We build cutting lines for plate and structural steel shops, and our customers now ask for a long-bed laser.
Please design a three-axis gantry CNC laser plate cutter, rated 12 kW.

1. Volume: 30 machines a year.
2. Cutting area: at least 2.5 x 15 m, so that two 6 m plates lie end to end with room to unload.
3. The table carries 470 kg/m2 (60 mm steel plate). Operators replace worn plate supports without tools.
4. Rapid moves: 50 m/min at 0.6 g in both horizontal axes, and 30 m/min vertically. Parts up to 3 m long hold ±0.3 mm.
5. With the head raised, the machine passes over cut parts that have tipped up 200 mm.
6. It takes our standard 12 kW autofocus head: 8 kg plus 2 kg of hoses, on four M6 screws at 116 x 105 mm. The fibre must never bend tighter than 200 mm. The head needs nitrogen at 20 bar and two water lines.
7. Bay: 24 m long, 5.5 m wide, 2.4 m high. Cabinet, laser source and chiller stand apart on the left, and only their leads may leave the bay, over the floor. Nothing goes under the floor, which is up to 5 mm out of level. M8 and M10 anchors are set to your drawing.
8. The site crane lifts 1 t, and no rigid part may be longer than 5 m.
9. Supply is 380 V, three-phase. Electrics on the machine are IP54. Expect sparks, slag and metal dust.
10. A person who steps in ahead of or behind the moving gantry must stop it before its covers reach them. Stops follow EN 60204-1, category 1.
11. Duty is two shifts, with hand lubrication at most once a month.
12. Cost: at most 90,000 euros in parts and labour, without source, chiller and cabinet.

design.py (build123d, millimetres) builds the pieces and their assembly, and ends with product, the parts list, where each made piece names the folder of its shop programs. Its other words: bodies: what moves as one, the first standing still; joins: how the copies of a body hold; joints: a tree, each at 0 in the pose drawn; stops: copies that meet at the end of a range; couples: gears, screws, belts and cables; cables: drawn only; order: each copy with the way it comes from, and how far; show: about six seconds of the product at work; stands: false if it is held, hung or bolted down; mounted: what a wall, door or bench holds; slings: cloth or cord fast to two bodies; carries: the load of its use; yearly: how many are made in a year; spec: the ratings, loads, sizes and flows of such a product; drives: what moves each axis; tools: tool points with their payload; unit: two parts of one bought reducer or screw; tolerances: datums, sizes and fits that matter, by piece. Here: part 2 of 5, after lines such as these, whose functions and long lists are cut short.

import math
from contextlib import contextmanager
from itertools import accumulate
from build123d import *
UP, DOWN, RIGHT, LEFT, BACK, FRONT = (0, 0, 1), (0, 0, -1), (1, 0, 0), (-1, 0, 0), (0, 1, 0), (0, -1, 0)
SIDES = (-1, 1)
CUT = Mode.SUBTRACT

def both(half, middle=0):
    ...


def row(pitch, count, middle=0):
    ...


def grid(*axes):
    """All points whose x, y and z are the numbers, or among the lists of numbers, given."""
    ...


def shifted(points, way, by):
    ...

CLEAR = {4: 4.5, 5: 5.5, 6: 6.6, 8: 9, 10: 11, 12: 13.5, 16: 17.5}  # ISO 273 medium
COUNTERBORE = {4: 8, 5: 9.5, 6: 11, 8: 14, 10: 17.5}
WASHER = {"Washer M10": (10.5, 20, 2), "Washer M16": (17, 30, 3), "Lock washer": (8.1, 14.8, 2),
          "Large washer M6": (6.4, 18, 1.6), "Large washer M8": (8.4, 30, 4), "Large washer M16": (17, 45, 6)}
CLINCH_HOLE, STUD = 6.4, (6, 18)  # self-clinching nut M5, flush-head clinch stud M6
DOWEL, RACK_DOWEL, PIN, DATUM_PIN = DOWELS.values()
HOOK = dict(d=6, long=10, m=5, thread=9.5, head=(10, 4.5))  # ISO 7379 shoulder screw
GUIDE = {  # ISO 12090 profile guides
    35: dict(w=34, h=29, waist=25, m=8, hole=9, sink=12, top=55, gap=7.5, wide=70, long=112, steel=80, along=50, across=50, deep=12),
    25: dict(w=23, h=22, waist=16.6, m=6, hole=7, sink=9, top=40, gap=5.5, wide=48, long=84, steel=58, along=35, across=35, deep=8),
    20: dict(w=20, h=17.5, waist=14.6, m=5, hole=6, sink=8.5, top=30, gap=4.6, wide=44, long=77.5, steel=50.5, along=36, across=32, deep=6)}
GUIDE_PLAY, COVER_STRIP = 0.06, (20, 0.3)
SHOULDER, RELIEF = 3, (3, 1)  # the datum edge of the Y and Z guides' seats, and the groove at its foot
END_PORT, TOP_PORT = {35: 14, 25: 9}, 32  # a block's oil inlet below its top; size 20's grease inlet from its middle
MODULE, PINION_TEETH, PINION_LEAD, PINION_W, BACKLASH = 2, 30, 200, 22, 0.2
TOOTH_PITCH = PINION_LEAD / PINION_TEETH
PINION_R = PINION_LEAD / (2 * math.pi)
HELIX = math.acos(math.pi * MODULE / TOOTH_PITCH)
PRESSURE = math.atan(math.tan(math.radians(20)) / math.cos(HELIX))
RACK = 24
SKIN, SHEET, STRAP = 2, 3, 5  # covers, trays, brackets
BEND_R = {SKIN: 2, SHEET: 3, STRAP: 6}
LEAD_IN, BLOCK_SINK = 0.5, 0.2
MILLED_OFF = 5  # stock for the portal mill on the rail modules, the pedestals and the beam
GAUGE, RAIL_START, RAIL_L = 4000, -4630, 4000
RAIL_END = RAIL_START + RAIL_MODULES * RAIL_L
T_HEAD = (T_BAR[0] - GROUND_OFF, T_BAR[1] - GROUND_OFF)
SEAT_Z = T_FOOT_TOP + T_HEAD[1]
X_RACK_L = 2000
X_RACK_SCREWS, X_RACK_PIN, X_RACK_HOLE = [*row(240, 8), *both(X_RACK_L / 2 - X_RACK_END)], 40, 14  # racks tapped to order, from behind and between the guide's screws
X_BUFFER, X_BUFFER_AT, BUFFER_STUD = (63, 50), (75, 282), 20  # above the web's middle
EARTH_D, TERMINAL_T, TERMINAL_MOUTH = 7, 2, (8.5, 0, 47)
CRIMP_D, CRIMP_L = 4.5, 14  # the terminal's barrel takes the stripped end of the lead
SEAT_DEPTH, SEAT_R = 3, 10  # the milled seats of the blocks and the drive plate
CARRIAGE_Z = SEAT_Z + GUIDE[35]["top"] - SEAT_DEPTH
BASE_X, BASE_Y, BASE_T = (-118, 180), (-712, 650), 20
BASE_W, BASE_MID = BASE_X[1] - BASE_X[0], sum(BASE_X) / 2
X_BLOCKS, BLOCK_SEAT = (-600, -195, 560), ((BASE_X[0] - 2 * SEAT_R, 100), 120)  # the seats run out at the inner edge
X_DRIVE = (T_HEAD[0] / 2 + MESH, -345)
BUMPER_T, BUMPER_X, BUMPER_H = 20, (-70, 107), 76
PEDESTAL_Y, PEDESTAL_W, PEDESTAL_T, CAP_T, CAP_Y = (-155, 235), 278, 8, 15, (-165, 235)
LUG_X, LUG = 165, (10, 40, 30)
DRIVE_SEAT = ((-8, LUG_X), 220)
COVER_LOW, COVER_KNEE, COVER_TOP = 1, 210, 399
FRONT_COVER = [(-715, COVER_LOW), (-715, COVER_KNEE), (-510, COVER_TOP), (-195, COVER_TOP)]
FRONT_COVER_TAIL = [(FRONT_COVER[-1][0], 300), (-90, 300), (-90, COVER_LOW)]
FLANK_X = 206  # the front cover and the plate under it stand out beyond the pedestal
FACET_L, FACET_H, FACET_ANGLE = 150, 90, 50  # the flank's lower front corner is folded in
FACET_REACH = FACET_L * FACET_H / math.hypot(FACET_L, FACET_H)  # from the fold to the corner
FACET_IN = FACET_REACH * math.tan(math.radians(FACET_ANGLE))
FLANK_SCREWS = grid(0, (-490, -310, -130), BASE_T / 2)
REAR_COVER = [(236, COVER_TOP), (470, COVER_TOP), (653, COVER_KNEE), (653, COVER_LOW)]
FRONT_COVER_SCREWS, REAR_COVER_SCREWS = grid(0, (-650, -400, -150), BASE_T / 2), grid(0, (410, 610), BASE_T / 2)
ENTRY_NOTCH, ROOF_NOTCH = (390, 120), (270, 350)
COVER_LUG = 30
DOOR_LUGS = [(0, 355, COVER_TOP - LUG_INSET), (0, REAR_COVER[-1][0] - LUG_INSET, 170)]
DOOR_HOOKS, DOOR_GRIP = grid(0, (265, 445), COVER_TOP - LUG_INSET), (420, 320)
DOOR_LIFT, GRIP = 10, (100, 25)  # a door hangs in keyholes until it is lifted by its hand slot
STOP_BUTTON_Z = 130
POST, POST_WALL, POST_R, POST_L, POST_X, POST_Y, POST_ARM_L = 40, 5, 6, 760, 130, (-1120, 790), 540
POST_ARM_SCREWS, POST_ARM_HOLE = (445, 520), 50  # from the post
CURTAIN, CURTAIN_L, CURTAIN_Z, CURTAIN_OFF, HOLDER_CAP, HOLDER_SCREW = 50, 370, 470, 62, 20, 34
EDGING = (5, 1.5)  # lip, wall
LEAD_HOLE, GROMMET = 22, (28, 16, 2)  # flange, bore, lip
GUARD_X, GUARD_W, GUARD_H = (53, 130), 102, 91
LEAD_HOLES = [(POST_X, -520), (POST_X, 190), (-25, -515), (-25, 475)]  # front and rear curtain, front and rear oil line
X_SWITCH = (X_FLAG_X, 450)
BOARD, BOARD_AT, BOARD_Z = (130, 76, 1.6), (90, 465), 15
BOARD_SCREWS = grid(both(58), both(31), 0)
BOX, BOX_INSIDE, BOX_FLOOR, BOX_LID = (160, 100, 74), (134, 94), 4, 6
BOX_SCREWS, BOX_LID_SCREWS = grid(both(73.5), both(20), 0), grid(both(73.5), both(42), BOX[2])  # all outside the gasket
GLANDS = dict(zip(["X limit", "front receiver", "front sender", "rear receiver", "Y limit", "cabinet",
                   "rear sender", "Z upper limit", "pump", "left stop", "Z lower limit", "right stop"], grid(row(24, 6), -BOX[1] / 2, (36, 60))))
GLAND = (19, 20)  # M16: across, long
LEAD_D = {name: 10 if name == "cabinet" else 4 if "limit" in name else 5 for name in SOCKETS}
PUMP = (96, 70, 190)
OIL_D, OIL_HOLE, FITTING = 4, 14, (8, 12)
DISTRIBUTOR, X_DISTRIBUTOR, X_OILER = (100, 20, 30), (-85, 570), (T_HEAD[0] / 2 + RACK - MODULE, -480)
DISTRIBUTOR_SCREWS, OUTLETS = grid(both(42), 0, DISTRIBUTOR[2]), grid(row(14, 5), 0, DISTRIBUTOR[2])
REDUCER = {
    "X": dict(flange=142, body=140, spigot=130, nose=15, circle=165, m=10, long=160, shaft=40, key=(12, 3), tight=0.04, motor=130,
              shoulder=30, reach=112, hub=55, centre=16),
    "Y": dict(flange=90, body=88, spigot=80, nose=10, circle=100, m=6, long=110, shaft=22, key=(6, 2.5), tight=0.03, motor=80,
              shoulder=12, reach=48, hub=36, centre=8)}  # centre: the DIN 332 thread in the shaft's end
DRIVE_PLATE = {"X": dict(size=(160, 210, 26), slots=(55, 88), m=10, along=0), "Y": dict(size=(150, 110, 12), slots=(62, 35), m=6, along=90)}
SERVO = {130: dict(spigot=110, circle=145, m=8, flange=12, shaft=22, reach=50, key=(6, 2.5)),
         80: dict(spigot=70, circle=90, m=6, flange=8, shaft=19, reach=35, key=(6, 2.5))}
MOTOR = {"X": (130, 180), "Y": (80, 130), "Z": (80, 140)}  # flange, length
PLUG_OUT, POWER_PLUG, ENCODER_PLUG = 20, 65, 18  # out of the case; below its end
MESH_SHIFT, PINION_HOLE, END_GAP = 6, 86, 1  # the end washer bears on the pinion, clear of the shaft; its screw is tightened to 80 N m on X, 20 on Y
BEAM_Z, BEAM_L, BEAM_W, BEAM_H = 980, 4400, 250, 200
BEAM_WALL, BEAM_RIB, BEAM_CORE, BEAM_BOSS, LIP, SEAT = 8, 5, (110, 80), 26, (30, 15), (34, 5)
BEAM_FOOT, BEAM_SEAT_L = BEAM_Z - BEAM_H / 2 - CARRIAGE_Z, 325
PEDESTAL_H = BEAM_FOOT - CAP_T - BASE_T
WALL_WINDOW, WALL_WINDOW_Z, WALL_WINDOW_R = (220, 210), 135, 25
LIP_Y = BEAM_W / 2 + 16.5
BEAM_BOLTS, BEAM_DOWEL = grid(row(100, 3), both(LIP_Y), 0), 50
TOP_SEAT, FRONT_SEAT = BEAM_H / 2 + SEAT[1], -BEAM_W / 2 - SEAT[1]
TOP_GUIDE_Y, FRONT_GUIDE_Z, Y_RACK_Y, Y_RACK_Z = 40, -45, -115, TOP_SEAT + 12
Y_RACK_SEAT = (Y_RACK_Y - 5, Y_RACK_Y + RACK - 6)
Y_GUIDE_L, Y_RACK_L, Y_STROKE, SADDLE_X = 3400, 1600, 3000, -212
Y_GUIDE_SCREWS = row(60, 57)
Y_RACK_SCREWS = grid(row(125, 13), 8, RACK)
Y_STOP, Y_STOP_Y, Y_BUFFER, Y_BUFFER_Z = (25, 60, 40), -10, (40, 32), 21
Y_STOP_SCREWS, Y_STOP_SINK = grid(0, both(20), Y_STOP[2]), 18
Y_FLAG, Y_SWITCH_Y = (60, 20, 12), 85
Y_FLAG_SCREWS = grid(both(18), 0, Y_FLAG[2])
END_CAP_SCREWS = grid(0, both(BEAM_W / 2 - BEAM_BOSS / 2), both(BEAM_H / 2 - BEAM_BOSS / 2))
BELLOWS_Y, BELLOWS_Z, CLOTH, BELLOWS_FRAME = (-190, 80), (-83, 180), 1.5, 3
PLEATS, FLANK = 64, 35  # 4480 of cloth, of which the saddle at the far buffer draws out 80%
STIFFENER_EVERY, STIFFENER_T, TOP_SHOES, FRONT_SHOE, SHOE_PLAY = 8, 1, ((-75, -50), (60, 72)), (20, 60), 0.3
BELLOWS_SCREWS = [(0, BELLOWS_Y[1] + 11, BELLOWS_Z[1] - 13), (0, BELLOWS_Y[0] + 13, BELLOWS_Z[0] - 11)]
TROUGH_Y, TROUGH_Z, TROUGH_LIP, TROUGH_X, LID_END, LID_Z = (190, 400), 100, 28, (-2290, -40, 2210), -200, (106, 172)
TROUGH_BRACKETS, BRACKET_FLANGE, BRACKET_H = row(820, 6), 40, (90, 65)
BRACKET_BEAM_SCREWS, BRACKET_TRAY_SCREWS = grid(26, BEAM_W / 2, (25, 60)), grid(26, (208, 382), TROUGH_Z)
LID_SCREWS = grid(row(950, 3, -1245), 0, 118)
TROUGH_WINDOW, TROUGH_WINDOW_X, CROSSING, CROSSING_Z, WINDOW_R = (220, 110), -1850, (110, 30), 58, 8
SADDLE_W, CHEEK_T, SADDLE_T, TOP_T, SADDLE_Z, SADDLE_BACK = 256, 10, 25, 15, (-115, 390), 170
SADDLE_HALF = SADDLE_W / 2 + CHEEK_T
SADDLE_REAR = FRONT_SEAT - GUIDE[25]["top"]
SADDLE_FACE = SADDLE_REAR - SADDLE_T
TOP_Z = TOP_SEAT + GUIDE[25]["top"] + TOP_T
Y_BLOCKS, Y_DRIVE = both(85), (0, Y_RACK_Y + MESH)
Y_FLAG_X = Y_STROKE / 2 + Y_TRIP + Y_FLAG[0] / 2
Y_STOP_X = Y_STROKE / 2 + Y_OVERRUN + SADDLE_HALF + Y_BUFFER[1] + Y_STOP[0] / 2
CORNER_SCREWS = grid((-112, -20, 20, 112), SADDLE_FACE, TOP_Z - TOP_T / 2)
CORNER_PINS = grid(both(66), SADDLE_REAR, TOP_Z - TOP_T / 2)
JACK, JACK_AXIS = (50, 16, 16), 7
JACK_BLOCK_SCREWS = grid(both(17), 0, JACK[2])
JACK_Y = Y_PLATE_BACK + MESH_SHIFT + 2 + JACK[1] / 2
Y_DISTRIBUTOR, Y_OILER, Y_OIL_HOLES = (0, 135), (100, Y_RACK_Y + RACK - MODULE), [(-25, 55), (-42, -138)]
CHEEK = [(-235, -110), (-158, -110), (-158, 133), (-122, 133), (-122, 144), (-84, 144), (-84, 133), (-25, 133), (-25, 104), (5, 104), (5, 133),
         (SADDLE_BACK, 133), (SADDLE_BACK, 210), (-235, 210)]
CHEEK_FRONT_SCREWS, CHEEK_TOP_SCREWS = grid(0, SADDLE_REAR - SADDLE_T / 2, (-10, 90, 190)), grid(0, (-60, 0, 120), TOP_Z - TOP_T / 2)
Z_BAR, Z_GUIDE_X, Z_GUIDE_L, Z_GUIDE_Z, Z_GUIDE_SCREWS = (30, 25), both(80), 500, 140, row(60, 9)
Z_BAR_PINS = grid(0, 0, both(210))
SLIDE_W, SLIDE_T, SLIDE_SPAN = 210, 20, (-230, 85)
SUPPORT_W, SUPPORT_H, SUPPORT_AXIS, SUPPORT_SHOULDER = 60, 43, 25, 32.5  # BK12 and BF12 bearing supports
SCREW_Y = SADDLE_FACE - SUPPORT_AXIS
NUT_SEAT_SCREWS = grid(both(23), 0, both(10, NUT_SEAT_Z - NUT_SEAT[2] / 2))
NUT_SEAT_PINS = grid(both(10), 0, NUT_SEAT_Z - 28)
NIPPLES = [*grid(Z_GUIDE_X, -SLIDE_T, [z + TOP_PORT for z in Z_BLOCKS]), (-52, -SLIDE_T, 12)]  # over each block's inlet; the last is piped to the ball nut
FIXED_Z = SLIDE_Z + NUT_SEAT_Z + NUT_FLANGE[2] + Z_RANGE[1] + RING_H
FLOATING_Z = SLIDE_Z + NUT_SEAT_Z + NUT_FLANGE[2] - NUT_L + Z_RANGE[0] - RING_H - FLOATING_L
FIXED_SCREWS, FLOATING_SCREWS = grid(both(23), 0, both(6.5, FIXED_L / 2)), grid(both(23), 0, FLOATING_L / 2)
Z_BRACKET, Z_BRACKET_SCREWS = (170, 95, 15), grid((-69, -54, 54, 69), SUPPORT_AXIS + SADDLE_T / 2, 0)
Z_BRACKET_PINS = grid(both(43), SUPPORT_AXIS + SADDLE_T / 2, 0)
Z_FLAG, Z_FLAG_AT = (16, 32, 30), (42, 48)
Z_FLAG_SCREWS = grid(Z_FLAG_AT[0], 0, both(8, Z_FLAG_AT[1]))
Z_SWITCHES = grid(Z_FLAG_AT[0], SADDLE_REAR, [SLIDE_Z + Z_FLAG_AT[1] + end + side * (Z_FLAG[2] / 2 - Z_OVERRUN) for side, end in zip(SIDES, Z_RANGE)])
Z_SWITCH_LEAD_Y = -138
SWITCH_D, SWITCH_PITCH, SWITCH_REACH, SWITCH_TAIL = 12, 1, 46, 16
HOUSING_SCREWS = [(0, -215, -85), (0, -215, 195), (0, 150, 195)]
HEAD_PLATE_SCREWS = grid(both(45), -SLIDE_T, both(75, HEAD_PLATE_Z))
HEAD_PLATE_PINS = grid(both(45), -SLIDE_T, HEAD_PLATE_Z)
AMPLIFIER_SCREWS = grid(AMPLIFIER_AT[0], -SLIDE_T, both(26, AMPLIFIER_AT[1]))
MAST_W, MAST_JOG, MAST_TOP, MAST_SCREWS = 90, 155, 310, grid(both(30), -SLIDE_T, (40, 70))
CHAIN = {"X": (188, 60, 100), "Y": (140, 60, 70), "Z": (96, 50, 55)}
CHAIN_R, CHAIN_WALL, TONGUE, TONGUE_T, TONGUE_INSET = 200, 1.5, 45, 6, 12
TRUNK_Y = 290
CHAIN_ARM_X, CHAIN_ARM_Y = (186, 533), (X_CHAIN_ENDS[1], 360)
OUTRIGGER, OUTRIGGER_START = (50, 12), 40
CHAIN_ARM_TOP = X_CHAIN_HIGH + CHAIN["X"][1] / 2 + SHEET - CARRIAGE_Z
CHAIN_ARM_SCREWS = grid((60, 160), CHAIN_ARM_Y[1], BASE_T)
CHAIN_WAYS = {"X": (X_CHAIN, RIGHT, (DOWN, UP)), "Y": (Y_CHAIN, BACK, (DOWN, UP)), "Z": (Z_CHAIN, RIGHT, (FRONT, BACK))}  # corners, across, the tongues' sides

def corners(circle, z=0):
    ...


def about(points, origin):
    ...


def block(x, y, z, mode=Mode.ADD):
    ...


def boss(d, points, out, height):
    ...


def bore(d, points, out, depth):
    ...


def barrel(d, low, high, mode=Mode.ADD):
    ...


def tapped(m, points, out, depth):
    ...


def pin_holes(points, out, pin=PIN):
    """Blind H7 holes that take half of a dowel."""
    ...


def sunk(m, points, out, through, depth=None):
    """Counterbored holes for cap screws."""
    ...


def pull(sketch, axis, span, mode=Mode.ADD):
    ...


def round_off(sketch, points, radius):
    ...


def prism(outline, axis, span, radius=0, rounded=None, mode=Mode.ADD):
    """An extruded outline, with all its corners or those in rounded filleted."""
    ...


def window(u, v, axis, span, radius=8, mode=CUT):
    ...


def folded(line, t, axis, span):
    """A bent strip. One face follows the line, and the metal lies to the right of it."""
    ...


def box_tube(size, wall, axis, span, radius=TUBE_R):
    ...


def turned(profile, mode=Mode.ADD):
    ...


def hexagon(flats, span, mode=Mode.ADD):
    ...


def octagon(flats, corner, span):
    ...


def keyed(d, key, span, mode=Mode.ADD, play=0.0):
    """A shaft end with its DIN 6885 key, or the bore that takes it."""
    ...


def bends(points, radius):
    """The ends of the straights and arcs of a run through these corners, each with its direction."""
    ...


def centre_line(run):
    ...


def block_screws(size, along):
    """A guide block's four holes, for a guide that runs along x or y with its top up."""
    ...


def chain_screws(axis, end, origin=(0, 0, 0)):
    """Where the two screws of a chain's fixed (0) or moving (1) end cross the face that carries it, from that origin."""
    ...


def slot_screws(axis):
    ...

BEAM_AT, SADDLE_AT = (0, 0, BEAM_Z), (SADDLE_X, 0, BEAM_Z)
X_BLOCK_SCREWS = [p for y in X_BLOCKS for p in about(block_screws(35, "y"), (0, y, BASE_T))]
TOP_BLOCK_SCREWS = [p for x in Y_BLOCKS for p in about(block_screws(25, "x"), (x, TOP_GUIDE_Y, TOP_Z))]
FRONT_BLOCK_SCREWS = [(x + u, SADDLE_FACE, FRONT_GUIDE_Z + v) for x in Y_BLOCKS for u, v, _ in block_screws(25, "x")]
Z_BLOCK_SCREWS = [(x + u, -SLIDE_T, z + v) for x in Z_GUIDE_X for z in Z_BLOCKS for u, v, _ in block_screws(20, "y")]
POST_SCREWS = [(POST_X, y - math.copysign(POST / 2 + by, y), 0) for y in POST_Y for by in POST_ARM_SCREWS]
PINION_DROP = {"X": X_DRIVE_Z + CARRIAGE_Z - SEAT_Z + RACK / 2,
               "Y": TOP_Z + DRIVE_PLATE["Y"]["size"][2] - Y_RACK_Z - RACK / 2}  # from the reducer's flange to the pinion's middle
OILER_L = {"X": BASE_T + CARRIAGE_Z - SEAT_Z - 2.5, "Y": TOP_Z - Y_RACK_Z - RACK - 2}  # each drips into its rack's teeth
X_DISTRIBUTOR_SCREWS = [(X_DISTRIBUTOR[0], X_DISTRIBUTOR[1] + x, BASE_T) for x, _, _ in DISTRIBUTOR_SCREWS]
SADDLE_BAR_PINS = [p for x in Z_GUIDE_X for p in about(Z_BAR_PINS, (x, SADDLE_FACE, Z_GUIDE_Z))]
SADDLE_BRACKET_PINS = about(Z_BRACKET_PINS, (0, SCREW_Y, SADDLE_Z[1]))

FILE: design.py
# ======== End carriages
def carriage_plate(side, seats=True):
    (inner, outer), (front, back), tail = BASE_X, BASE_Y, FRONT_COVER_TAIL[-1][0]
    with BuildPart() as plate:
        prism([(inner, front), (FLANK_X - FACET_IN, front), (FLANK_X, front + FACET_L), (FLANK_X, tail), (outer, tail + FLANK_X - outer), (outer, back), (inner, back)],
              "z", (0, BASE_T))
        window((-75, 100), (-110, 150), "z", (0, BASE_T), 25)
        if seats:  # for the blocks and the drive plate, milled after welding
            for y in X_BLOCKS:
                window(BLOCK_SEAT[0], both(BLOCK_SEAT[1] / 2, y), "z", (0, SEAT_DEPTH), SEAT_R)
            window(DRIVE_SEAT[0], both(DRIVE_SEAT[1] / 2, X_DRIVE[1]), "z", (BASE_T - SEAT_DEPTH, BASE_T), SEAT_R)
        bore(PINION_HOLE, [(*X_DRIVE, BASE_T)], UP, BASE_T)
        bore(LEAD_HOLE, [(*at, BASE_T) for at in LEAD_HOLES], UP, BASE_T)
        bore(CLEAR[8], X_BLOCK_SCREWS, UP, BASE_T)
        bore(10, about(slot_screws("X"), (*X_DRIVE, BASE_T)), UP, BASE_T)
        bore(10, POST_SCREWS, DOWN, BASE_T)
        bore(4, about(BOX_SCREWS if side < 0 else BOARD_SCREWS, (*BOARD_AT, BASE_T)) + X_DISTRIBUTOR_SCREWS, UP, BASE_T)
        bore(8, [(*X_OILER, BASE_T)], UP, BASE_T)
        tapped(5, shifted(FRONT_COVER_SCREWS + REAR_COVER_SCREWS, RIGHT, inner), LEFT, 10)
        tapped(5, shifted(FLANK_SCREWS, RIGHT, FLANK_X) + shifted(REAR_COVER_SCREWS, RIGHT, outer), RIGHT, 10)
        if side < 0:
            bore(10, CHAIN_ARM_SCREWS, UP, BASE_T)
            bore(SWITCH_D, [(*X_SWITCH, BASE_T)], UP, BASE_T)
            mirror(about=Plane.YZ, mode=Mode.REPLACE)
    return plate.part


def make_left_carriage_plate():
    return carriage_plate(-1)


def make_right_carriage_plate():
    return carriage_plate(1)


def make_bumper_plate():
    clear, roof = (-T_HEAD[0] / 2 - 10, T_HEAD[0] / 2 + RACK + 4), SEAT_Z + GUIDE[35]["h"] + 3 - CARRIAGE_Z
    with BuildPart() as plate:
        prism([(BUMPER_X[0], 0), (BUMPER_X[0], -BUMPER_H), (clear[0], -BUMPER_H), (clear[0], roof), (clear[1], roof), (clear[1], -BUMPER_H),
               (BUMPER_X[1], -BUMPER_H), (BUMPER_X[1], 0)], "y", both(BUMPER_T / 2))
    return plate.part


def make_pedestal_side():
    with BuildPart() as side:
        block(both(PEDESTAL_T / 2), PEDESTAL_Y, (0, PEDESTAL_H))
    return side.part


def make_pedestal_wall():
    half = PEDESTAL_W / 2 - PEDESTAL_T
    with BuildPart() as wall:
        block(both(half), both(PEDESTAL_T / 2), (0, PEDESTAL_H))
        window(both(WALL_WINDOW[0] / 2), both(WALL_WINDOW[1] / 2, WALL_WINDOW_Z), "y", both(PEDESTAL_T / 2), WALL_WINDOW_R)
    return wall.part


def make_pedestal_cap():
    with BuildPart() as cap:
        block(both(BASE_W / 2 - 1), CAP_Y, (-CAP_T, 0))
        window(both(100), (-110, 110), "z", (-CAP_T, 0), 25)
        bore(10, BEAM_BOLTS, UP, CAP_T)
        bore(DOWEL[0], [(BEAM_DOWEL, LIP_Y, 0)], UP, CAP_T)
    return cap.part


def tapped_lug():
    with BuildPart() as lug:
        block(both(LUG[0] / 2), both(LUG[1] / 2), (0, LUG[2]))
        bore(8, [(LUG[0] / 2, 0, LUG[2] / 2)], RIGHT, LUG[0])
    return lug.part


def make_jack_lug():
    return tapped_lug()


def make_earth_lug():
    return tapped_lug()


def make_ring_terminal():
    eye = [(LUG[0] / 2, 0, LUG[2] / 2)]
    with BuildPart() as terminal:
        boss(16, eye, RIGHT, TERMINAL_T)
        block((LUG[0] / 2, LUG[0] / 2 + TERMINAL_T), both(5), (LUG[2] / 2, LUG[2] + 4))
        boss(EARTH_D, [TERMINAL_MOUTH], DOWN, CRIMP_L + TERMINAL_T)
        bore(CRIMP_D, [TERMINAL_MOUTH], UP, CRIMP_L)
        bore(8.4, eye, LEFT, TERMINAL_T)
    return terminal.part


def make_pinion_guard():
    (inner, outer), half, corner = GUARD_X, GUARD_W / 2, BEND_R[SHEET] + SHEET + 1
    with BuildPart() as guard:
        folded([(inner, half), (outer, half), (outer, -half), (inner, -half)], SHEET, "z", (corner - GUARD_H, 0))
        folded([(outer, 0), (outer, -GUARD_H), (inner, -GUARD_H)], SHEET, "y", both(half - corner))
    return guard.part


def drive_plate(axis):
    plate_size, unit = DRIVE_PLATE[axis], REDUCER[axis]
    wide, long, thick = plate_size["size"]
    with BuildPart() as plate:
        with BuildSketch():
            RectangleRounded(wide, long, 8)
            Circle(unit["spigot"] / 2, mode=CUT)  # H7 for the reducer's spigot
            with Locations(slot_screws(axis)):
                SlotCenterToCenter(MESH_SHIFT, CLEAR[plate_size["m"]], plate_size["along"], mode=CUT)
        extrude(amount=-thick)
        turned([(0, 0), (unit["spigot"] / 2 + LEAD_IN, 0), (unit["spigot"] / 2, -LEAD_IN), (0, -LEAD_IN)], CUT)
        sunk(unit["m"], corners(unit["circle"], -thick), DOWN, thick)
    return plate.part


def make_x_drive_plate():
    return drive_plate("X")


def make_y_drive_plate():
    return drive_plate("Y")


def front_cover(side):
    front, low = FRONT_COVER[0]
    with BuildPart() as cover:
        folded(FRONT_COVER, SKIN, "x", (BASE_X[0], FLANK_X))
        prism([(FLANK_X - FACET_IN, low), (FLANK_X, low), (FLANK_X, low + FACET_H)], "y", (front, front + SKIN), mode=CUT)
        if side < 0:
            mirror(about=Plane.YZ, mode=Mode.REPLACE)
    return cover.part


def make_left_front_cover():
    return front_cover(-1)


def make_right_front_cover():
    return front_cover(1)


def cover_flank(side):
    """The front cover's outer side, from its inner face. A slanted fold draws its lower front corner in."""
    (front, low), radius, angle = FRONT_COVER[0], BEND_R[SKIN], math.radians(FACET_ANGLE)
    upper, lower = Vector(0, front, low + FACET_H), Vector(0, front + FACET_L, low)
    fold, long = Axis(upper - Vector(radius, 0, 0), lower - upper), (lower - upper).length
    flat = Plane(upper, x_dir=fold.direction, z_dir=RIGHT)
    tip = (FACET_H ** 2 / long, ((radius + SKIN) * math.sin(angle) - FACET_REACH) / math.cos(angle))
    with BuildPart() as flank:
        cover_side([(front, upper.Z), *FRONT_COVER[1:]], [*FRONT_COVER_TAIL, (lower.Y, low)], FLANK_SCREWS, SKIN / 2)
        with BuildSketch(flat.location * Rot(90, 0, 0)):
            Rectangle(long, SKIN, align=Align.MIN)
        revolve(axis=fold, revolution_arc=FACET_ANGLE)
        with BuildSketch(flat.offset(-radius).location * Rot(FACET_ANGLE, 0, 0) * Pos(0, 0, radius)) as facet:
            Polygon((0, 0), tip, (long, 0), align=None)
            round_off(facet, [tip], SKIN)
        extrude(amount=SKIN)
        if side < 0:
            mirror(about=Plane.YZ, mode=Mode.REPLACE)
    return flank.part


def make_left_cover_flank():
    return cover_flank(-1)


def make_right_cover_flank():
    return cover_flank(1)


def cover_side(line, tail, screws, middle=0):
    """The flat side that closes a folded cover."""
    prism(line + tail, "x", both(SKIN / 2, middle), BEND_R[SKIN] + SKIN, line[1:-1])
    bore(CLEAR[5], shifted(screws, RIGHT, middle + SKIN / 2), RIGHT, SKIN)


def door_openings(hooks, grip):
    """Keyholes that hang on shoulder screws, and a hand slot."""
    with BuildSketch() as openings:
        with Locations([(y, z - DOOR_LIFT / 2) for _, y, z in hooks]):
            SlotCenterToCenter(DOOR_LIFT, CLEAR[HOOK["d"]], 90)
        with Locations([(y, z - DOOR_LIFT) for _, y, z in hooks]):
            Circle(HOOK["head"][0] / 2 + 1)
        with Locations(grip):
            SlotOverall(*GRIP)
    pull(openings, "x", both(SKIN / 2), CUT)


def make_front_cover_side():
    with BuildPart() as side:
        cover_side(FRONT_COVER, FRONT_COVER_TAIL, FRONT_COVER_SCREWS)
    return side.part


def make_rear_cover():
    with BuildPart() as cover:
        folded(REAR_COVER, SKIN, "x", both(BASE_W / 2))
        window(both(ROOF_NOTCH[0] / 2), (0, ROOF_NOTCH[1]), "z", (COVER_TOP - SKIN, COVER_TOP))
        bore(22.3, [(0, REAR_COVER[-1][0], STOP_BUTTON_Z)], BACK, SKIN)  # IEC 60947-5-1 panel hole
    return cover.part


def make_rear_cover_side():
    with BuildPart() as side:
        cover_side(REAR_COVER, [(REAR_COVER[0][0], COVER_LOW)], REAR_COVER_SCREWS)
    return side.part


def make_rear_cover_door():
    with BuildPart() as door:
        cover_side(REAR_COVER, [(REAR_COVER[0][0], COVER_LOW)], REAR_COVER_SCREWS + DOOR_LUGS)
        door_openings(DOOR_HOOKS, DOOR_GRIP)
    return door.part


def make_cable_entry_side():
    with BuildPart() as side:
        cover_side(REAR_COVER, [(ENTRY_NOTCH[0], COVER_LOW), ENTRY_NOTCH, (REAR_COVER[0][0], ENTRY_NOTCH[1])], REAR_COVER_SCREWS)
    return side.part


def make_chain_arm():
    inner, outer = (-x for x in CHAIN_ARM_X)
    front, back = CHAIN_ARM_Y
    low, corner = BASE_T + OUTRIGGER[1], BEND_R[SHEET] + SHEET + 2
    with BuildPart() as arm:
        folded([(front, CHAIN_ARM_TOP), (back, CHAIN_ARM_TOP), (back, low)], SHEET, "x", (outer + corner, inner))
        folded([(outer, low), (outer, CHAIN_ARM_TOP), (inner, CHAIN_ARM_TOP)], SHEET, "y", (front, back - corner))
        bore(CLEAR[6], chain_screws("X", 1, (-GAUGE / 2, 0, CARRIAGE_Z)), DOWN, SHEET)
    return arm.part


def make_outrigger():
    wide, thick = OUTRIGGER
    with BuildPart() as bar:
        block((-CHAIN_ARM_X[1] - STRAP, -OUTRIGGER_START), both(wide / 2, CHAIN_ARM_Y[1]), (BASE_T, BASE_T + thick))
        bore(CLEAR[10], [(-x, y, z) for x, y, z in CHAIN_ARM_SCREWS], DOWN, thick)
    return bar.part


def make_cover_lug():
    with BuildPart() as lug:
        Box(STRAP, COVER_LUG, COVER_LUG)
        bore(5, [(STRAP / 2, 0, 0)], RIGHT, STRAP)
    return lug.part


def make_edging(size, wall, radius, notch=0):
    """A rubber channel round the rim of a window that cables pass, or of a notch of that depth."""
    with BuildPart() as edging:
        window(both(size[0] / 2), both(size[1] / 2), "z", (0, wall), radius, Mode.ADD)
        for z in (-EDGING[1], wall):
            window(both(size[0] / 2 + EDGING[0]), both(size[1] / 2 + EDGING[0]), "z", (z, z + EDGING[1]), radius + EDGING[0], Mode.ADD)
        window(both(size[0] / 2 - EDGING[1]), both(size[1] / 2 - EDGING[1]), "z", (-EDGING[1], wall + EDGING[1]), radius - EDGING[1])
        if notch:
            block(both(size[0]), (-size[1], size[1] / 2 - notch), both(2 * wall + EDGING[1]), CUT)
    return edging.part


def make_post():
    with BuildPart() as post:
        box_tube((POST, POST), POST_WALL, "z", (-POST, POST_L - POST), POST_R)
        bore(5, grid(-POST / 2, 0, both(CURTAIN_L / 2 + HOLDER_SCREW, CURTAIN_Z)), LEFT, POST_WALL)
    return post.part


def make_post_arm():
    with BuildPart() as arm:
        box_tube((POST, POST), POST_WALL, "y", (0, POST_ARM_L), POST_R)
        bore(CLEAR[10], grid(0, POST_ARM_SCREWS, POST / 2), UP, POST_WALL)
        bore(COUNTERBORE[10], grid(0, POST_ARM_SCREWS, -POST / 2), DOWN, POST_WALL)  # the screw's head and the key pass the lower wall
        bore(LEAD_HOLE, [(0, POST_ARM_HOLE, POST / 2)], UP, POST_WALL)
    return arm.part


def make_post_plug():
    with BuildPart() as plug:
        window(both(POST / 2), both(POST / 2), "z", (0, 4), POST_R, Mode.ADD)
        fillet(plug.edges().group_by(Axis.Z)[-1], 2)
        window(both(POST / 2 - POST_WALL), both(POST / 2 - POST_WALL), "z", (-12, 0), POST_R - POST_WALL, Mode.ADD)
        window(both(POST / 2 - 2 * POST_WALL), both(POST / 2 - 2 * POST_WALL), "z", (-12, 0), 2)
    return plug.part


def make_grommet(wall):
    lips, hole, lip = GROMMET
    with BuildPart() as grommet:
        barrel(LEAD_HOLE, -wall, 0)
        barrel(lips, 0, lip)
        turned([(0, -wall), (LEAD_HOLE / 2 + 1, -wall), (LEAD_HOLE / 2 - 1, -wall - lip), (0, -wall - lip)])  # a barb, so that it goes in from one side
        barrel(hole, -wall - lip, lip, CUT)
    return grommet.part


def make_light_curtain():
    with BuildPart() as curtain:
        window(both(CURTAIN / 2), both(CURTAIN / 2 - 5), "z", both(CURTAIN_L / 2), 5, Mode.ADD)
        block(both(1, -CURTAIN / 2), both(9), both(CURTAIN_L / 2 - 10), CUT)
        barrel(20, *both(CURTAIN_L / 2 + 8))
        block((0, 16), both(3), both(CURTAIN_L / 2 + 8))
    return curtain.part


def make_curtain_holder():
    reach = CURTAIN_OFF - POST / 2
    with BuildPart() as holder:
        window((-CURTAIN / 2, reach), both(CURTAIN / 2 - 5), "z", (0, HOLDER_CAP), 4, Mode.ADD)
        block((reach - 4, reach), both(14), (HOLDER_CAP, HOLDER_SCREW + 10))
        bore(CLEAR[5], [(reach, 0, HOLDER_SCREW)], RIGHT, 4)
        barrel(20, 0, 8, CUT)
        block((0, 16), both(3), (0, 8), CUT)
    return holder.part


def make_sensor_board():
    with BuildPart() as board:
        block(both(BOARD[0] / 2), both(BOARD[1] / 2), (0, BOARD[2]))
        bore(4.3, BOARD_SCREWS, DOWN, BOARD[2])
    return board.part


def make_junction_box():
    with BuildPart() as box:
        window(both(BOX[0] / 2), both(BOX[1] / 2), "z", (0, BOX[2]), 5, Mode.ADD)
        window(both(BOX_INSIDE[0] / 2), both(BOX_INSIDE[1] / 2), "z", (BOX_FLOOR, BOX[2]), 2)
        boss(10, BOARD_SCREWS, UP, BOARD_Z)
        bore(4, shifted(BOARD_SCREWS, UP, BOARD_Z) + BOX_LID_SCREWS, UP, 12)
        sunk(4, shifted(BOX_SCREWS, UP, BOX[2]), UP, BOX[2], BOX[2] - BOX_FLOOR)
        boss(GLAND[0], list(GLANDS.values()), FRONT, GLAND[1])
        for name, at in GLANDS.items():
            bore(LEAD_D[name], shifted([at], FRONT, GLAND[1]), FRONT, GLAND[1] + (BOX[1] - BOX_INSIDE[1]) / 2)
    return box.part


def make_junction_box_lid():  # with its gasket
    with BuildPart() as lid:
        window(both(BOX[0] / 2), both(BOX[1] / 2), "z", (BOX[2], BOX[2] + BOX_LID), 5, Mode.ADD)
        bore(CLEAR[4], BOX_LID_SCREWS, DOWN, BOX_LID)
    return lid.part


def make_oil_distributor():
    long, wide, high = DISTRIBUTOR
    with BuildPart() as distributor:
        block(both(long / 2), both(wide / 2), (0, high))
        boss(FITTING[0], OUTLETS, UP, FITTING[1])
        for out in (LEFT, RIGHT):
            boss(FITTING[0], shifted([(0, 0, high / 2)], out, long / 2), out, FITTING[1])
        bore(CLEAR[4], DISTRIBUTOR_SCREWS, UP, high)
    return distributor.part


def make_rack_oiler(axis):
    with BuildPart() as oiler:
        hexagon(13, (0, 5))
        barrel(FITTING[0], 5, FITTING[1])
        barrel(8, -10, 0)
        barrel(OIL_D, -OILER_L[axis], -10)
        barrel(2, -OILER_L[axis], FITTING[1], CUT)
    return oiler.part


def make_oil_pump():
    with BuildPart() as pump:
        window(both(BOARD[0] / 2), both(BOARD[1] / 2), "z", (0, 10), 5, Mode.ADD)
        window(both(PUMP[0] / 2), both(PUMP[1] / 2), "z", (10, 130), 14, Mode.ADD)
        window(both(PUMP[0] / 2 + 2), both(PUMP[1] / 2 + 2), "z", (130, PUMP[2]), 6, Mode.ADD)
        boss(30, [(25, 10, PUMP[2])], UP, 12)
        bore(CLEAR[4], BOARD_SCREWS, DOWN, 10)
    return pump.part


def make_stop_button():
    with BuildPart() as button:
        barrel(40, 20, 39)
        fillet(button.edges().group_by(Axis.Z)[-1], 9)
        barrel(18, 11, 20)
        barrel(29.5, 0, 11)
        barrel(22, -13, 0)
        block(both(8), both(6), (-47, -13))  # contact blocks
    return button.part


def make_stop_button_nut():
    with BuildPart() as nut:
        hexagon(27, (-SKIN - 6, -SKIN))
        barrel(22, -SKIN - 6, -SKIN, CUT)
    return nut.part


def make_proximity_switch():
    with BuildPart() as switch:
        barrel(SWITCH_D, -SWITCH_REACH, SWITCH_TAIL - 6)
        hexagon(17, (0, 4))
        barrel(8, SWITCH_TAIL - 6, SWITCH_TAIL)
    return switch.part


def make_buffer(size, m):
    with BuildPart() as buffer:
        barrel(size[0], 0, size[1])
        fillet(buffer.edges().group_by(Axis.Z)[-1], size[0] / 10)
        barrel(m, -BUFFER_STUD, 0)
    return buffer.part


# ======== Guides, racks and drives
def guide_section(size, length, play=0.0, mode=Mode.ADD):
    g = GUIDE[size]
    w, n, h = g["w"] / 2 + play, g["waist"] / 2 + play, g["h"]
    half = [(w, 0), (w, 0.45 * h + play), (n, 0.58 * h + play), (n, 0.68 * h - play), (w, 0.8 * h - play), (w, 0.95 * h + play), (w - 0.05 * h, h + play)]
    prism(half + [(-y, z) for y, z in half[::-1]], "x", both(length / 2), mode=mode)


def make_guide(size, length, screws):
    g = GUIDE[size]
    with BuildPart() as rail:
        guide_section(size, length)
        with Locations(grid(screws, 0, g["h"])):
            CounterBoreHole(g["hole"] / 2, COUNTERBORE[g["m"]] / 2, g["sink"])
        if size == 35:  # these lie open, and a strip covers their screws
            block(both(length / 2), both(COVER_STRIP[0] / 2 + 0.1), (g["h"] - COVER_STRIP[1], g["h"]), CUT)
    return rail.part


def make_cover_strip():
    with BuildPart() as strip:
        block(both(COVER_STRIP[0] / 2), (0, RAIL_END - RAIL_START), (-COVER_STRIP[1], 0))
    return strip.part


def make_guide_block(size):
    g = GUIDE[size]
    with BuildPart() as carriage:
        block(both(g["steel"] / 2), both(g["wide"] / 2), (g["gap"], g["top"]))
        chamfer(carriage.edges().filter_by(Axis.X).group_by(Axis.Z)[-1], 1)
        block(both(g["long"] / 2), both(g["wide"] / 2 - 1), (g["gap"], g["top"] - 2))  # end caps with their seals
        if size == 20:  # the sealing ring of the top inlet
            boss(9, [(TOP_PORT, 0, g["top"])], DOWN, 2)
            bore(3, [(TOP_PORT, 0, g["top"])], UP, g["top"] - g["h"])
        guide_section(size, g["long"], GUIDE_PLAY, CUT)
        bore(g["m"], shifted(block_screws(size, "x"), UP, g["top"]), UP, g["deep"])
    return carriage.part


def rack_bar(length):
    """Helical teeth toward +y, with a gap at x = 0 half way up."""
    lean, root = math.tan(HELIX), RACK - 2.25 * MODULE
    low, high = (TOOTH_PITCH / 4 + by * MODULE * math.tan(PRESSURE) for by in (-1.25, 1))
    gaps = row(TOOTH_PITCH, round(length / TOOTH_PITCH) + 3, -lean * RACK / 2)
    edge = [(x + u, y) for x in gaps[::-1] for u, y in ((high, RACK), (low, root), (-low, root), (-high, RACK))]
    with BuildSketch() as section:
        Polygon((edge[-1][0], 0), (edge[0][0], 0), *edge, align=None)
    extrude(section.sketch, RACK / math.cos(HELIX), dir=(math.sin(HELIX), 0, math.cos(HELIX)))
    for side in SIDES:
        block((side * length / 2, side * (length / 2 + RACK)), (-1, RACK + 1), (-1, RACK + 1), CUT)


def make_x_rack():
    with BuildPart() as rack:
        rack_bar(X_RACK_L)
        bore(6, grid(X_RACK_SCREWS, 0, RACK / 2), FRONT, X_RACK_HOLE)
        bore(RACK_DOWEL[0], [(X_RACK_PIN, 0, RACK / 2)], FRONT, X_RACK_HOLE)
    return rack.part


def make_y_rack():
    with BuildPart() as rack:
        rack_bar(Y_RACK_L)
        sunk(6, Y_RACK_SCREWS, UP, RACK, 7)
    return rack.part


def make_pinion(axis):
    unit = REDUCER[axis]
    hub_top = PINION_DROP[axis] - unit["shoulder"]
    base, root, tip = PINION_R * math.cos(PRESSURE), PINION_R - 1.25 * MODULE, PINION_R + MODULE
    twist = PINION_W * math.tan(HELIX) / PINION_R

    def flank(tooth, side, radius):
        angle = math.acos(min(base / radius, 1))
        half = (TOOTH_PITCH / 2 - BACKLASH) / (2 * PINION_R) + math.tan(PRESSURE) - PRESSURE - math.tan(angle) + angle
        turn = 2 * math.pi * tooth / PINION_TEETH + side * half - (math.pi + twist) / 2
        return radius * math.cos(turn), radius * math.sin(turn)

    with BuildPart() as pinion:
        with BuildSketch(Plane.XY.offset(-PINION_W / 2), mode=Mode.PRIVATE) as section:
            with BuildLine():
                for k in range(PINION_TEETH):
                    for side in SIDES:
                        ThreePointArc(*(flank(k, side, r) for r in (base, PINION_R, tip)))
                    Line(flank(k, -1, tip), flank(k, 1, tip))
                    Polyline(flank(k, 1, base), flank(k + 0.5, 0, root), flank(k + 1, -1, base))
            make_face()
        add(Solid.extrude_linear_with_rotation(section.sketch.face(), (0, 0, -PINION_W / 2), (0, 0, PINION_W), math.degrees(twist)))
        barrel(unit["hub"], PINION_W / 2, hub_top)
        keyed(unit["shaft"], unit["key"], (-PINION_W, hub_top), CUT, -unit["tight"])  # shrunk onto the keyed shaft, up to its shoulder
        barrel(WASHER[f"Large washer M{unit['centre']}"][1] + 1, -PINION_W, PINION_DROP[axis] - unit["reach"] - END_GAP, CUT)
    return pinion.part


def reducer_levels(axis):
    """Where the planet carrier and the input hub begin and end."""
    unit = REDUCER[axis]
    return (0.2 * unit["long"], 0.45 * unit["long"]), (unit["long"] - SERVO[unit["motor"]]["reach"] - 8, unit["long"] - 12)


def make_reducer(axis):
    unit = REDUCER[axis]
    servo, top = SERVO[unit["motor"]], unit["long"]
    carrier, hub = reducer_levels(axis)
    with BuildPart() as case:
        barrel(unit["spigot"] - 0.04, -unit["nose"], 0)
        chamfer(case.edges().group_by(Axis.Z)[0], 1)
        octagon(unit["flange"], 8, (0, 2 * unit["m"]))
        barrel(unit["body"], 2 * unit["m"], hub[0])
        octagon(unit["motor"], 6, (hub[0], top))
        barrel(unit["shaft"] + 0.06, -unit["nose"], carrier[0], CUT)
        barrel(0.7 * unit["body"] + 1, carrier[0] - 0.05, carrier[1] + 0.05, CUT)
        barrel(14.06, carrier[1], hub[0], CUT)
        barrel(40.06, hub[0] - 0.05, hub[1] + 0.05, CUT)
        barrel(32, hub[1], top, CUT)
        barrel(servo["spigot"], top - 6, top, CUT)
        bore(unit["m"], corners(unit["circle"]), DOWN, 2 * unit["m"])
        bore(servo["m"], corners(servo["circle"], top), UP, 16)
    return case.part


def make_reducer_output(axis):
    unit, (carrier, _) = REDUCER[axis], reducer_levels(axis)
    with BuildPart() as shaft:
        barrel(unit["shaft"], -unit["reach"], carrier[0])
        chamfer(shaft.edges().group_by(Axis.Z)[0], LEAD_IN)
        barrel(unit["shaft"] + 10, -unit["shoulder"], -unit["nose"] - 0.5)
        keyed(unit["shaft"], unit["key"], (3 - unit["reach"], -3 - unit["shoulder"]))
        bore(unit["centre"], [(0, 0, -unit["reach"])], DOWN, 2.25 * unit["centre"])
        barrel(0.7 * unit["body"], *carrier)
        barrel(15, carrier[1] - 20, carrier[1], CUT)
    return shaft.part


def make_reducer_input(axis):
    servo, (carrier, hub) = SERVO[REDUCER[axis]["motor"]], reducer_levels(axis)
    with BuildPart() as sun:
        barrel(14, carrier[1] - 19, hub[0])
        barrel(40, *hub)
        keyed(servo["shaft"], servo["key"], (hub[0] + 6, hub[1]), CUT, 0.02)
    return sun.part


def motor_plugs(axis):
    """The mouths of the power plug and the encoder plug, which face -x."""
    frame, long = MOTOR[axis]
    return grid(-frame / 2 - PLUG_OUT, 0, (long - POWER_PLUG, long - ENCODER_PLUG))


def make_motor(axis):
    frame, long = MOTOR[axis]
    servo = SERVO[frame]
    with BuildPart() as case:
        barrel(servo["spigot"] - 0.04, -4, 0)
        chamfer(case.edges().group_by(Axis.Z)[0], LEAD_IN)
        octagon(frame, 4, (0, servo["flange"]))
        octagon(frame, 0.33 * frame, (servo["flange"], long - 2 * ENCODER_PLUG))
        barrel(0.85 * frame, long - 2 * ENCODER_PLUG, long)  # encoder cap
        fillet(case.edges().group_by(Axis.Z)[-1], 4)
        boss(22, motor_plugs(axis), RIGHT, PLUG_OUT + 0.15 * frame)
        barrel(servo["shaft"] + 0.06, -4, long - 20, CUT)
        barrel(0.5 * frame + 1, 19.95, long - 49.95, CUT)
        bore(CLEAR[servo["m"]], corners(servo["circle"]), DOWN, servo["flange"])
    return case.part


def make_rotor(axis):
    frame, long = MOTOR[axis]
    servo = SERVO[frame]
    with BuildPart() as rotor:
        barrel(servo["shaft"], -servo["reach"], long - 22)
        chamfer(rotor.edges().group_by(Axis.Z)[0], LEAD_IN)
        keyed(servo["shaft"], servo["key"], (2 - servo["reach"], -14))
        barrel(0.5 * frame, 20, long - 50)
    return rotor.part

# ======== Beam
def beam_section(stock=0):
    """Outline and voids of the extrusion: two nested tubes linked by diagonal ribs, with bolting lips and three raised seats, the guides' with a shoulder.
    A runner under each lip is milled away where the beam lies on a pedestal."""
    w, h = BEAM_W / 2, BEAM_H / 2
    runner = [(w, -h), (w, -h - MILLED_OFF), (w + LIP[0], -h - MILLED_OFF)]
    outline = [(-y, z) for y, z in runner[::-1]] + runner + [(w + LIP[0], LIP[1] - h), (w, LIP[1] - h), (w, h)]
    half, edge = SEAT[0] / 2, GUIDE[25]["w"] / 2
    foot = [(edge - stock, stock)] if stock else [(edge, -RELIEF[1]), (edge - RELIEF[0], -RELIEF[1]), (edge - RELIEF[0], 0)]
    seat = [(half, -SEAT[1]), (half, SHOULDER + stock), (edge - stock, SHOULDER + stock), *foot, (-half, stock), (-half, -SEAT[1])]
    low, high = Y_RACK_SEAT
    outline += [(TOP_GUIDE_Y + u, TOP_SEAT + v) for u, v in seat] + [(high, h), (high, Y_RACK_Z + stock), (low, Y_RACK_Z + stock), (low, h), (-w, h)]
    outline += [(FRONT_SEAT - v, FRONT_GUIDE_Z - u) for u, v in seat[::-1]] + [(-w, LIP[1] - h), (-w - LIP[0], LIP[1] - h)]
    cw, ch, bw, bh, rib = BEAM_CORE[0] / 2, BEAM_CORE[1] / 2, w - BEAM_BOSS, h - BEAM_BOSS, 0.8 * BEAM_RIB
    upper = [(cw - rib, ch), (bw, bh + rib), (bw, h - BEAM_WALL)]
    rear = [(cw, ch - rib), (bw + rib, bh), (w - BEAM_WALL, bh)]
    upper, rear = upper + [(-y, z) for y, z in upper[::-1]], rear + [(y, -z) for y, z in rear[::-1]]
    core = [(y * (cw - BEAM_RIB), z * (ch - BEAM_RIB)) for y, z in ((1, 1), (-1, 1), (-1, -1), (1, -1))]
    return outline, [core, *([(s * y, s * z) for y, z in void] for void in (upper, rear) for s in SIDES)]


def make_beam():
    outline, voids = beam_section()
    feet = grid(both(GAUGE / 2 + BASE_MID), 0, -BEAM_H / 2)
    with BuildPart() as beam:
        prism(outline, "x", both(BEAM_L / 2))
        for void in voids:
            prism(void, "x", both(BEAM_L / 2), mode=CUT)
        for side in SIDES:  # the seats on the pedestals
            block((side * BEAM_L / 2, side * (BEAM_L / 2 - BEAM_SEAT_L)), both(BEAM_W / 2 + LIP[0]), (-BEAM_H / 2 - MILLED_OFF, -BEAM_H / 2), CUT)
        bore(6, grid(Y_GUIDE_SCREWS, TOP_GUIDE_Y, TOP_SEAT), UP, BEAM_WALL + SEAT[1])
        bore(6, grid(Y_GUIDE_SCREWS, FRONT_SEAT, FRONT_GUIDE_Z), FRONT, BEAM_WALL + SEAT[1])
        tapped(6, [p for x in both(Y_RACK_L / 2) for p in about(Y_RACK_SCREWS, (x, Y_RACK_Y, Y_RACK_Z - RACK))], UP, 15)
        bore(6, [p for x in both(Y_STOP_X) for p in about(Y_STOP_SCREWS, (x, Y_STOP_Y, BEAM_H / 2 - Y_STOP[2]))], UP, BEAM_WALL)
        bore(5, [p for x in both(Y_FLAG_X) for p in about(Y_FLAG_SCREWS, (x, Y_SWITCH_Y, BEAM_H / 2 - Y_FLAG[2]))], UP, BEAM_WALL)
        bore(6, [p for x in TROUGH_BRACKETS for p in shifted(BRACKET_BEAM_SCREWS, RIGHT, x)], BACK, BEAM_WALL)
        bore(CLEAR[10], [p for foot in feet for p in about(BEAM_BOLTS, foot)], DOWN, LIP[1])
        bore(DOWEL[0], about(feet, (BEAM_DOWEL, LIP_Y, 0)), DOWN, LIP[1])
        for out in (LEFT, RIGHT):
            tapped(8, shifted(END_CAP_SCREWS, out, BEAM_L / 2), out, 18)
    return beam.part


def make_end_cap():
    with BuildPart() as cap:
        window((BELLOWS_Y[0] - 2, BEAM_W / 2 + 3), (-BEAM_H / 2 - 5, BELLOWS_Z[1] + 2), "x", both(STRAP / 2), 5, Mode.ADD)
        bore(CLEAR[8], shifted(END_CAP_SCREWS, RIGHT, STRAP / 2), RIGHT, STRAP)
        bore(5, shifted(BELLOWS_SCREWS, RIGHT, STRAP / 2), RIGHT, STRAP)
    return cap.part


def make_y_stop():
    with BuildPart() as stop:
        block(both(Y_STOP[0] / 2), both(Y_STOP[1] / 2), (0, Y_STOP[2]))
        sunk(6, Y_STOP_SCREWS, UP, Y_STOP[2], Y_STOP_SINK)
        bore(8, [(Y_STOP[0] / 2, 0, Y_BUFFER_Z)], RIGHT, Y_STOP[0])
    return stop.part


def make_y_flag():
    with BuildPart() as flag:
        block(both(Y_FLAG[0] / 2), both(Y_FLAG[1] / 2), (0, Y_FLAG[2]))
        sunk(5, Y_FLAG_SCREWS, UP, Y_FLAG[2])
    return flag.part


def make_trough_bracket():
    root, tip, corner = BEAM_W / 2, TROUGH_Y[1], BEND_R[STRAP] + STRAP + 2
    with BuildPart() as bracket:
        folded([(0, TROUGH_Z - BRACKET_H[1]), (0, TROUGH_Z), (BRACKET_FLANGE, TROUGH_Z)], STRAP, "y", (root + BRACKET_FLANGE, tip))
        folded([(BRACKET_FLANGE, root), (0, root), (0, root + BRACKET_FLANGE)], STRAP, "z", (TROUGH_Z - BRACKET_H[0], TROUGH_Z - corner))
        prism([(root + BRACKET_FLANGE, TROUGH_Z - BRACKET_H[0]), (tip, TROUGH_Z - BRACKET_H[1]), (root + BRACKET_FLANGE, TROUGH_Z - BRACKET_H[1])], "x", (0, STRAP))
        window(both(CROSSING[0] / 2, TRUNK_Y), both(CROSSING[1] / 2, CROSSING_Z), "x", (0, STRAP), WINDOW_R)
        bore(CLEAR[6], BRACKET_BEAM_SCREWS, FRONT, STRAP)
        bore(5, BRACKET_TRAY_SCREWS, UP, STRAP)
    return bracket.part


def trough(span):
    front, back = TROUGH_Y
    folded([(back, TROUGH_Z + TROUGH_LIP), (back, TROUGH_Z), (front, TROUGH_Z), (front, TROUGH_Z + TROUGH_LIP)], SHEET, "x", span)
    bore(CLEAR[5], [p for x in TROUGH_BRACKETS if span[0] < x < span[1] for p in shifted(BRACKET_TRAY_SCREWS, RIGHT, x)], DOWN, SHEET)


def make_cable_trough():
    with BuildPart() as tray:
        trough(TROUGH_X[:2])
        window(both(TROUGH_WINDOW[0] / 2, TROUGH_WINDOW_X), both(TROUGH_WINDOW[1] / 2, TRUNK_Y), "z", (TROUGH_Z, TROUGH_Z + SHEET), WINDOW_R)
        bore(CLEAR[6], chain_screws("Y", 0, BEAM_AT), UP, SHEET)
        for y, out in zip(TROUGH_Y, (FRONT, BACK)):
            bore(CLINCH_HOLE, shifted(LID_SCREWS, BACK, y), out, SHEET)
    return tray.part


def make_beam_tray():
    with BuildPart() as tray:
        trough(TROUGH_X[1:])
    return tray.part


def make_trough_lid():
    front, back, (low, top) = TROUGH_Y[0] - SKIN, TROUGH_Y[1] + SKIN, LID_Z
    corner = BEND_R[SKIN] + SKIN + 1
    with BuildPart() as lid:
        folded([(front, low), (front, top), (back, top), (back, low)], SKIN, "x", (TROUGH_X[0], LID_END))
        folded([(TROUGH_X[0] - corner, low), (TROUGH_X[0] - corner, top), (LID_END, top)], SKIN, "y", (front + corner, back - corner))
        for y, out in ((front, FRONT), (back, BACK)):
            bore(CLEAR[5], shifted(LID_SCREWS, BACK, y), out, SKIN)
    return lid.part


def make_bellows(side):
    length = BEAM_L / 2 - SADDLE_HALF - side * SADDLE_X
    (front, back), (low, top) = BELLOWS_Y, BELLOWS_Z

    def angle(inset, wide):
        y, z = front + inset, top - inset
        return [(y, low), (y + wide, low), (y + wide, z - wide), (back, z - wide), (back, z), (y, z)]

    folds = row((length - 2 * BELLOWS_FRAME) / (2 * PLEATS), 2 * PLEATS + 1, length / 2)
    depth = math.sqrt(FLANK ** 2 - (folds[1] - folds[0]) ** 2)
    with BuildPart() as bellows:
        loft([Face(Wire.make_polygon([(x, y, z) for y, z in angle(depth * (k % 2), CLOTH)])) for k, x in enumerate(folds)], ruled=True)
        with BuildSketch(*(Plane.YZ.offset(x) for x in folds[::2 * STIFFENER_EVERY][1:-1])):  # stiffeners, whose shoes ride on the beam
            Polygon(*angle(CLOTH - 0.2, FLANK), align=None)
            for span in TOP_SHOES:
                with Locations((sum(span) / 2, BEAM_H / 2 + SHOE_PLAY)):
                    Rectangle(span[1] - span[0], top - FLANK - BEAM_H / 2, align=(Align.CENTER, Align.MIN))
            with Locations((-BEAM_W / 2 - SHOE_PLAY, sum(FRONT_SHOE) / 2)):
                Rectangle(-front - FLANK - BEAM_W / 2, FRONT_SHOE[1] - FRONT_SHOE[0], align=(Align.MAX, Align.CENTER))
        extrude(amount=STIFFENER_T / 2, both=True)
        for x in (0, length - BELLOWS_FRAME):  # end frames with their ears
            prism(angle(0, FLANK + CLOTH), "x", (x, x + BELLOWS_FRAME))
            for _, y, z in BELLOWS_SCREWS:
                block((x, x + BELLOWS_FRAME), (y - 12, y + 10), (z - 10, z + 12))
            bore(CLEAR[5], shifted(BELLOWS_SCREWS, RIGHT, x), LEFT, BELLOWS_FRAME)
    return bellows.part


def make_chain(axis):
    """A closed energy chain about its fixed end: side bands with pivot caps, a lid and a floor to each link, and a tongue at each end."""
    (wide, high, pitch), (points, side_way, tongue_sides) = CHAIN[axis], CHAIN_WAYS[axis]
    run = bends(shifted(points, points[0], -1), CHAIN_R)
    path = centre_line(run)
    links = round(path.length / pitch)
    pivots = [Plane(path @ (k / links), x_dir=path % (k / links), z_dir=side_way).location for k in range(1, links)]
    with BuildPart() as chain:
        with BuildSketch(Plane(run[0][0], x_dir=side_way, z_dir=run[0][1])):
            Rectangle(wide, high)
            Rectangle(wide - 2 * CHAIN_WALL, high - 2 * CHAIN_WALL, mode=CUT)
        sweep(path=path)
        with Locations(pivots):
            Box(4, high + 1, wide - 12, mode=CUT)
            with Locations(grid(0, 0, both(wide / 2))):
                Cylinder(high / 5, 2)
        for end, out in enumerate(tongue_sides):
            screws = chain_screws(axis, end, points[0])
            with Locations(Plane((Vector(screws[0]) + Vector(screws[1])) / 2, x_dir=side_way, z_dir=out).location):
                Box(wide, TONGUE + 2, TONGUE_T, align=(Align.CENTER, Align.CENTER, Align.MAX))
            bore(6 if out == UP else CLEAR[6], screws, out, TONGUE_T)  # an end that hangs has threaded inserts
    return chain.part


# ======== Saddle and Z axis
def make_saddle_plate():
    with BuildPart() as plate:
        block(both(SADDLE_W / 2), (SADDLE_FACE, SADDLE_REAR), SADDLE_Z)
        sunk(6, FRONT_BLOCK_SCREWS + CORNER_SCREWS, FRONT, SADDLE_T)
        tapped(5, grid(Z_GUIDE_X, SADDLE_FACE, [Z_GUIDE_Z + z for z in Z_GUIDE_SCREWS]), FRONT, 13)
        tapped(6, about(FIXED_SCREWS, (0, SADDLE_FACE, FIXED_Z)) + about(FLOATING_SCREWS, (0, SADDLE_FACE, FLOATING_Z)), FRONT, 15)
        bore(SWITCH_D, Z_SWITCHES, BACK, SADDLE_T)
        tapped(8, about(Z_BRACKET_SCREWS, (0, SCREW_Y, SADDLE_Z[1])), UP, 17)
        bore(PIN[0], shifted(CORNER_PINS, FRONT, SADDLE_T) + SADDLE_BAR_PINS, FRONT, SADDLE_T)
        pin_holes(SADDLE_BRACKET_PINS, UP)
        for out in (LEFT, RIGHT):
            tapped(6, shifted(CHEEK_FRONT_SCREWS, out, SADDLE_W / 2), out, 15)
    return plate.part


def make_saddle_top():
    with BuildPart() as plate:
        block(both(SADDLE_W / 2), (SADDLE_REAR, SADDLE_BACK), (TOP_Z - TOP_T, TOP_Z))
        sunk(6, TOP_BLOCK_SCREWS, UP, TOP_T, 6 + BLOCK_SINK)
        bore(PINION_HOLE, [(*Y_DRIVE, TOP_Z)], UP, TOP_T)
        bore(6, about(slot_screws("Y"), (*Y_DRIVE, TOP_Z)) + about(JACK_BLOCK_SCREWS, (0, JACK_Y, TOP_Z - JACK[2])), UP, TOP_T)
        bore(4, about(DISTRIBUTOR_SCREWS, (*Y_DISTRIBUTOR, TOP_Z - DISTRIBUTOR[2])), UP, TOP_T)
        bore(8, [(*Y_OILER, TOP_Z)], UP, TOP_T)
        bore(SWITCH_D, [(0, Y_SWITCH_Y, TOP_Z)], UP, TOP_T)
        bore(OIL_HOLE, [(*at, TOP_Z) for at in [(Z_FLAG_AT[0], Z_SWITCH_LEAD_Y), *Y_OIL_HOLES]], UP, TOP_T)
        tapped(6, shifted(CORNER_SCREWS, BACK, SADDLE_T), FRONT, 15)
        pin_holes(CORNER_PINS, FRONT)
        for out in (LEFT, RIGHT):
            tapped(6, shifted(CHEEK_TOP_SCREWS, out, SADDLE_W / 2), out, 15)
    return plate.part


def make_jack_block():
    with BuildPart() as jack:
        block(both(JACK[0] / 2), both(JACK[1] / 2), (0, JACK[2]))
        bore(CLEAR[6], JACK_BLOCK_SCREWS, UP, JACK[2])
        bore(6, [(0, JACK[1] / 2, JACK_AXIS)], BACK, JACK[1])
    return jack.part


def cheek(out):
    with BuildPart() as plate:
        prism(CHEEK, "x", both(CHEEK_T / 2), 4)
        sunk(6, shifted(CHEEK_FRONT_SCREWS + CHEEK_TOP_SCREWS, out, CHEEK_T / 2), out, CHEEK_T)
        bore(5, shifted(BELLOWS_SCREWS + HOUSING_SCREWS, out, CHEEK_T / 2), out, CHEEK_T)
    return plate.part


def make_left_cheek():
    return cheek(LEFT)


def make_right_cheek():
    return cheek(RIGHT)


def make_z_guide_bar():
    with BuildPart() as bar:
        block(both(Z_BAR[0] / 2), (-Z_BAR[1], 0), both(Z_GUIDE_L / 2))
        block((GUIDE[20]["w"] / 2, Z_BAR[0] / 2), (-Z_BAR[1] - SHOULDER, 0), both(Z_GUIDE_L / 2))  # the guide's shoulder
        bore(CLEAR[5], grid(0, 0, Z_GUIDE_SCREWS), BACK, Z_BAR[1])
        bore(PIN[0], Z_BAR_PINS, BACK, Z_BAR[1])
    return bar.part


def make_z_motor_bracket():
    wide, deep, thick = Z_BRACKET
    servo, rear = SERVO[MOTOR["Z"][0]], SUPPORT_AXIS + SADDLE_T
    with BuildPart() as bracket:
        window(both(wide / 2), (rear - deep, rear), "z", (0, thick), 6, Mode.ADD)
        barrel(servo["spigot"], 0, thick, CUT)  # H7 for the motor's spigot
        turned([(0, thick), (servo["spigot"] / 2 + LEAD_IN, thick), (servo["spigot"] / 2, thick - LEAD_IN), (0, thick - LEAD_IN)], CUT)
        bore(servo["m"], corners(servo["circle"]), DOWN, thick)
        bore(CLEAR[8], Z_BRACKET_SCREWS, DOWN, thick)
        bore(PIN[0], Z_BRACKET_PINS, DOWN, thick)
    return bracket.part


def make_z_slide():
    with BuildPart() as slide:
        window(both(SLIDE_W / 2), SLIDE_SPAN, "y", (-SLIDE_T, 0), 6, Mode.ADD)
        sunk(5, Z_BLOCK_SCREWS + shifted(Z_FLAG_SCREWS, FRONT, SLIDE_T), FRONT, SLIDE_T, 5 + BLOCK_SINK)
        sunk(6, shifted(NUT_SEAT_SCREWS, FRONT, SLIDE_T), FRONT, SLIDE_T)
        bore(8, HEAD_PLATE_SCREWS, FRONT, SLIDE_T)
        bore(6, MAST_SCREWS + NIPPLES, FRONT, SLIDE_T)
        bore(PIN[0], HEAD_PLATE_PINS + shifted(NUT_SEAT_PINS, FRONT, SLIDE_T), FRONT, SLIDE_T)
        tapped(4, AMPLIFIER_SCREWS, FRONT, 12)
    return slide.part
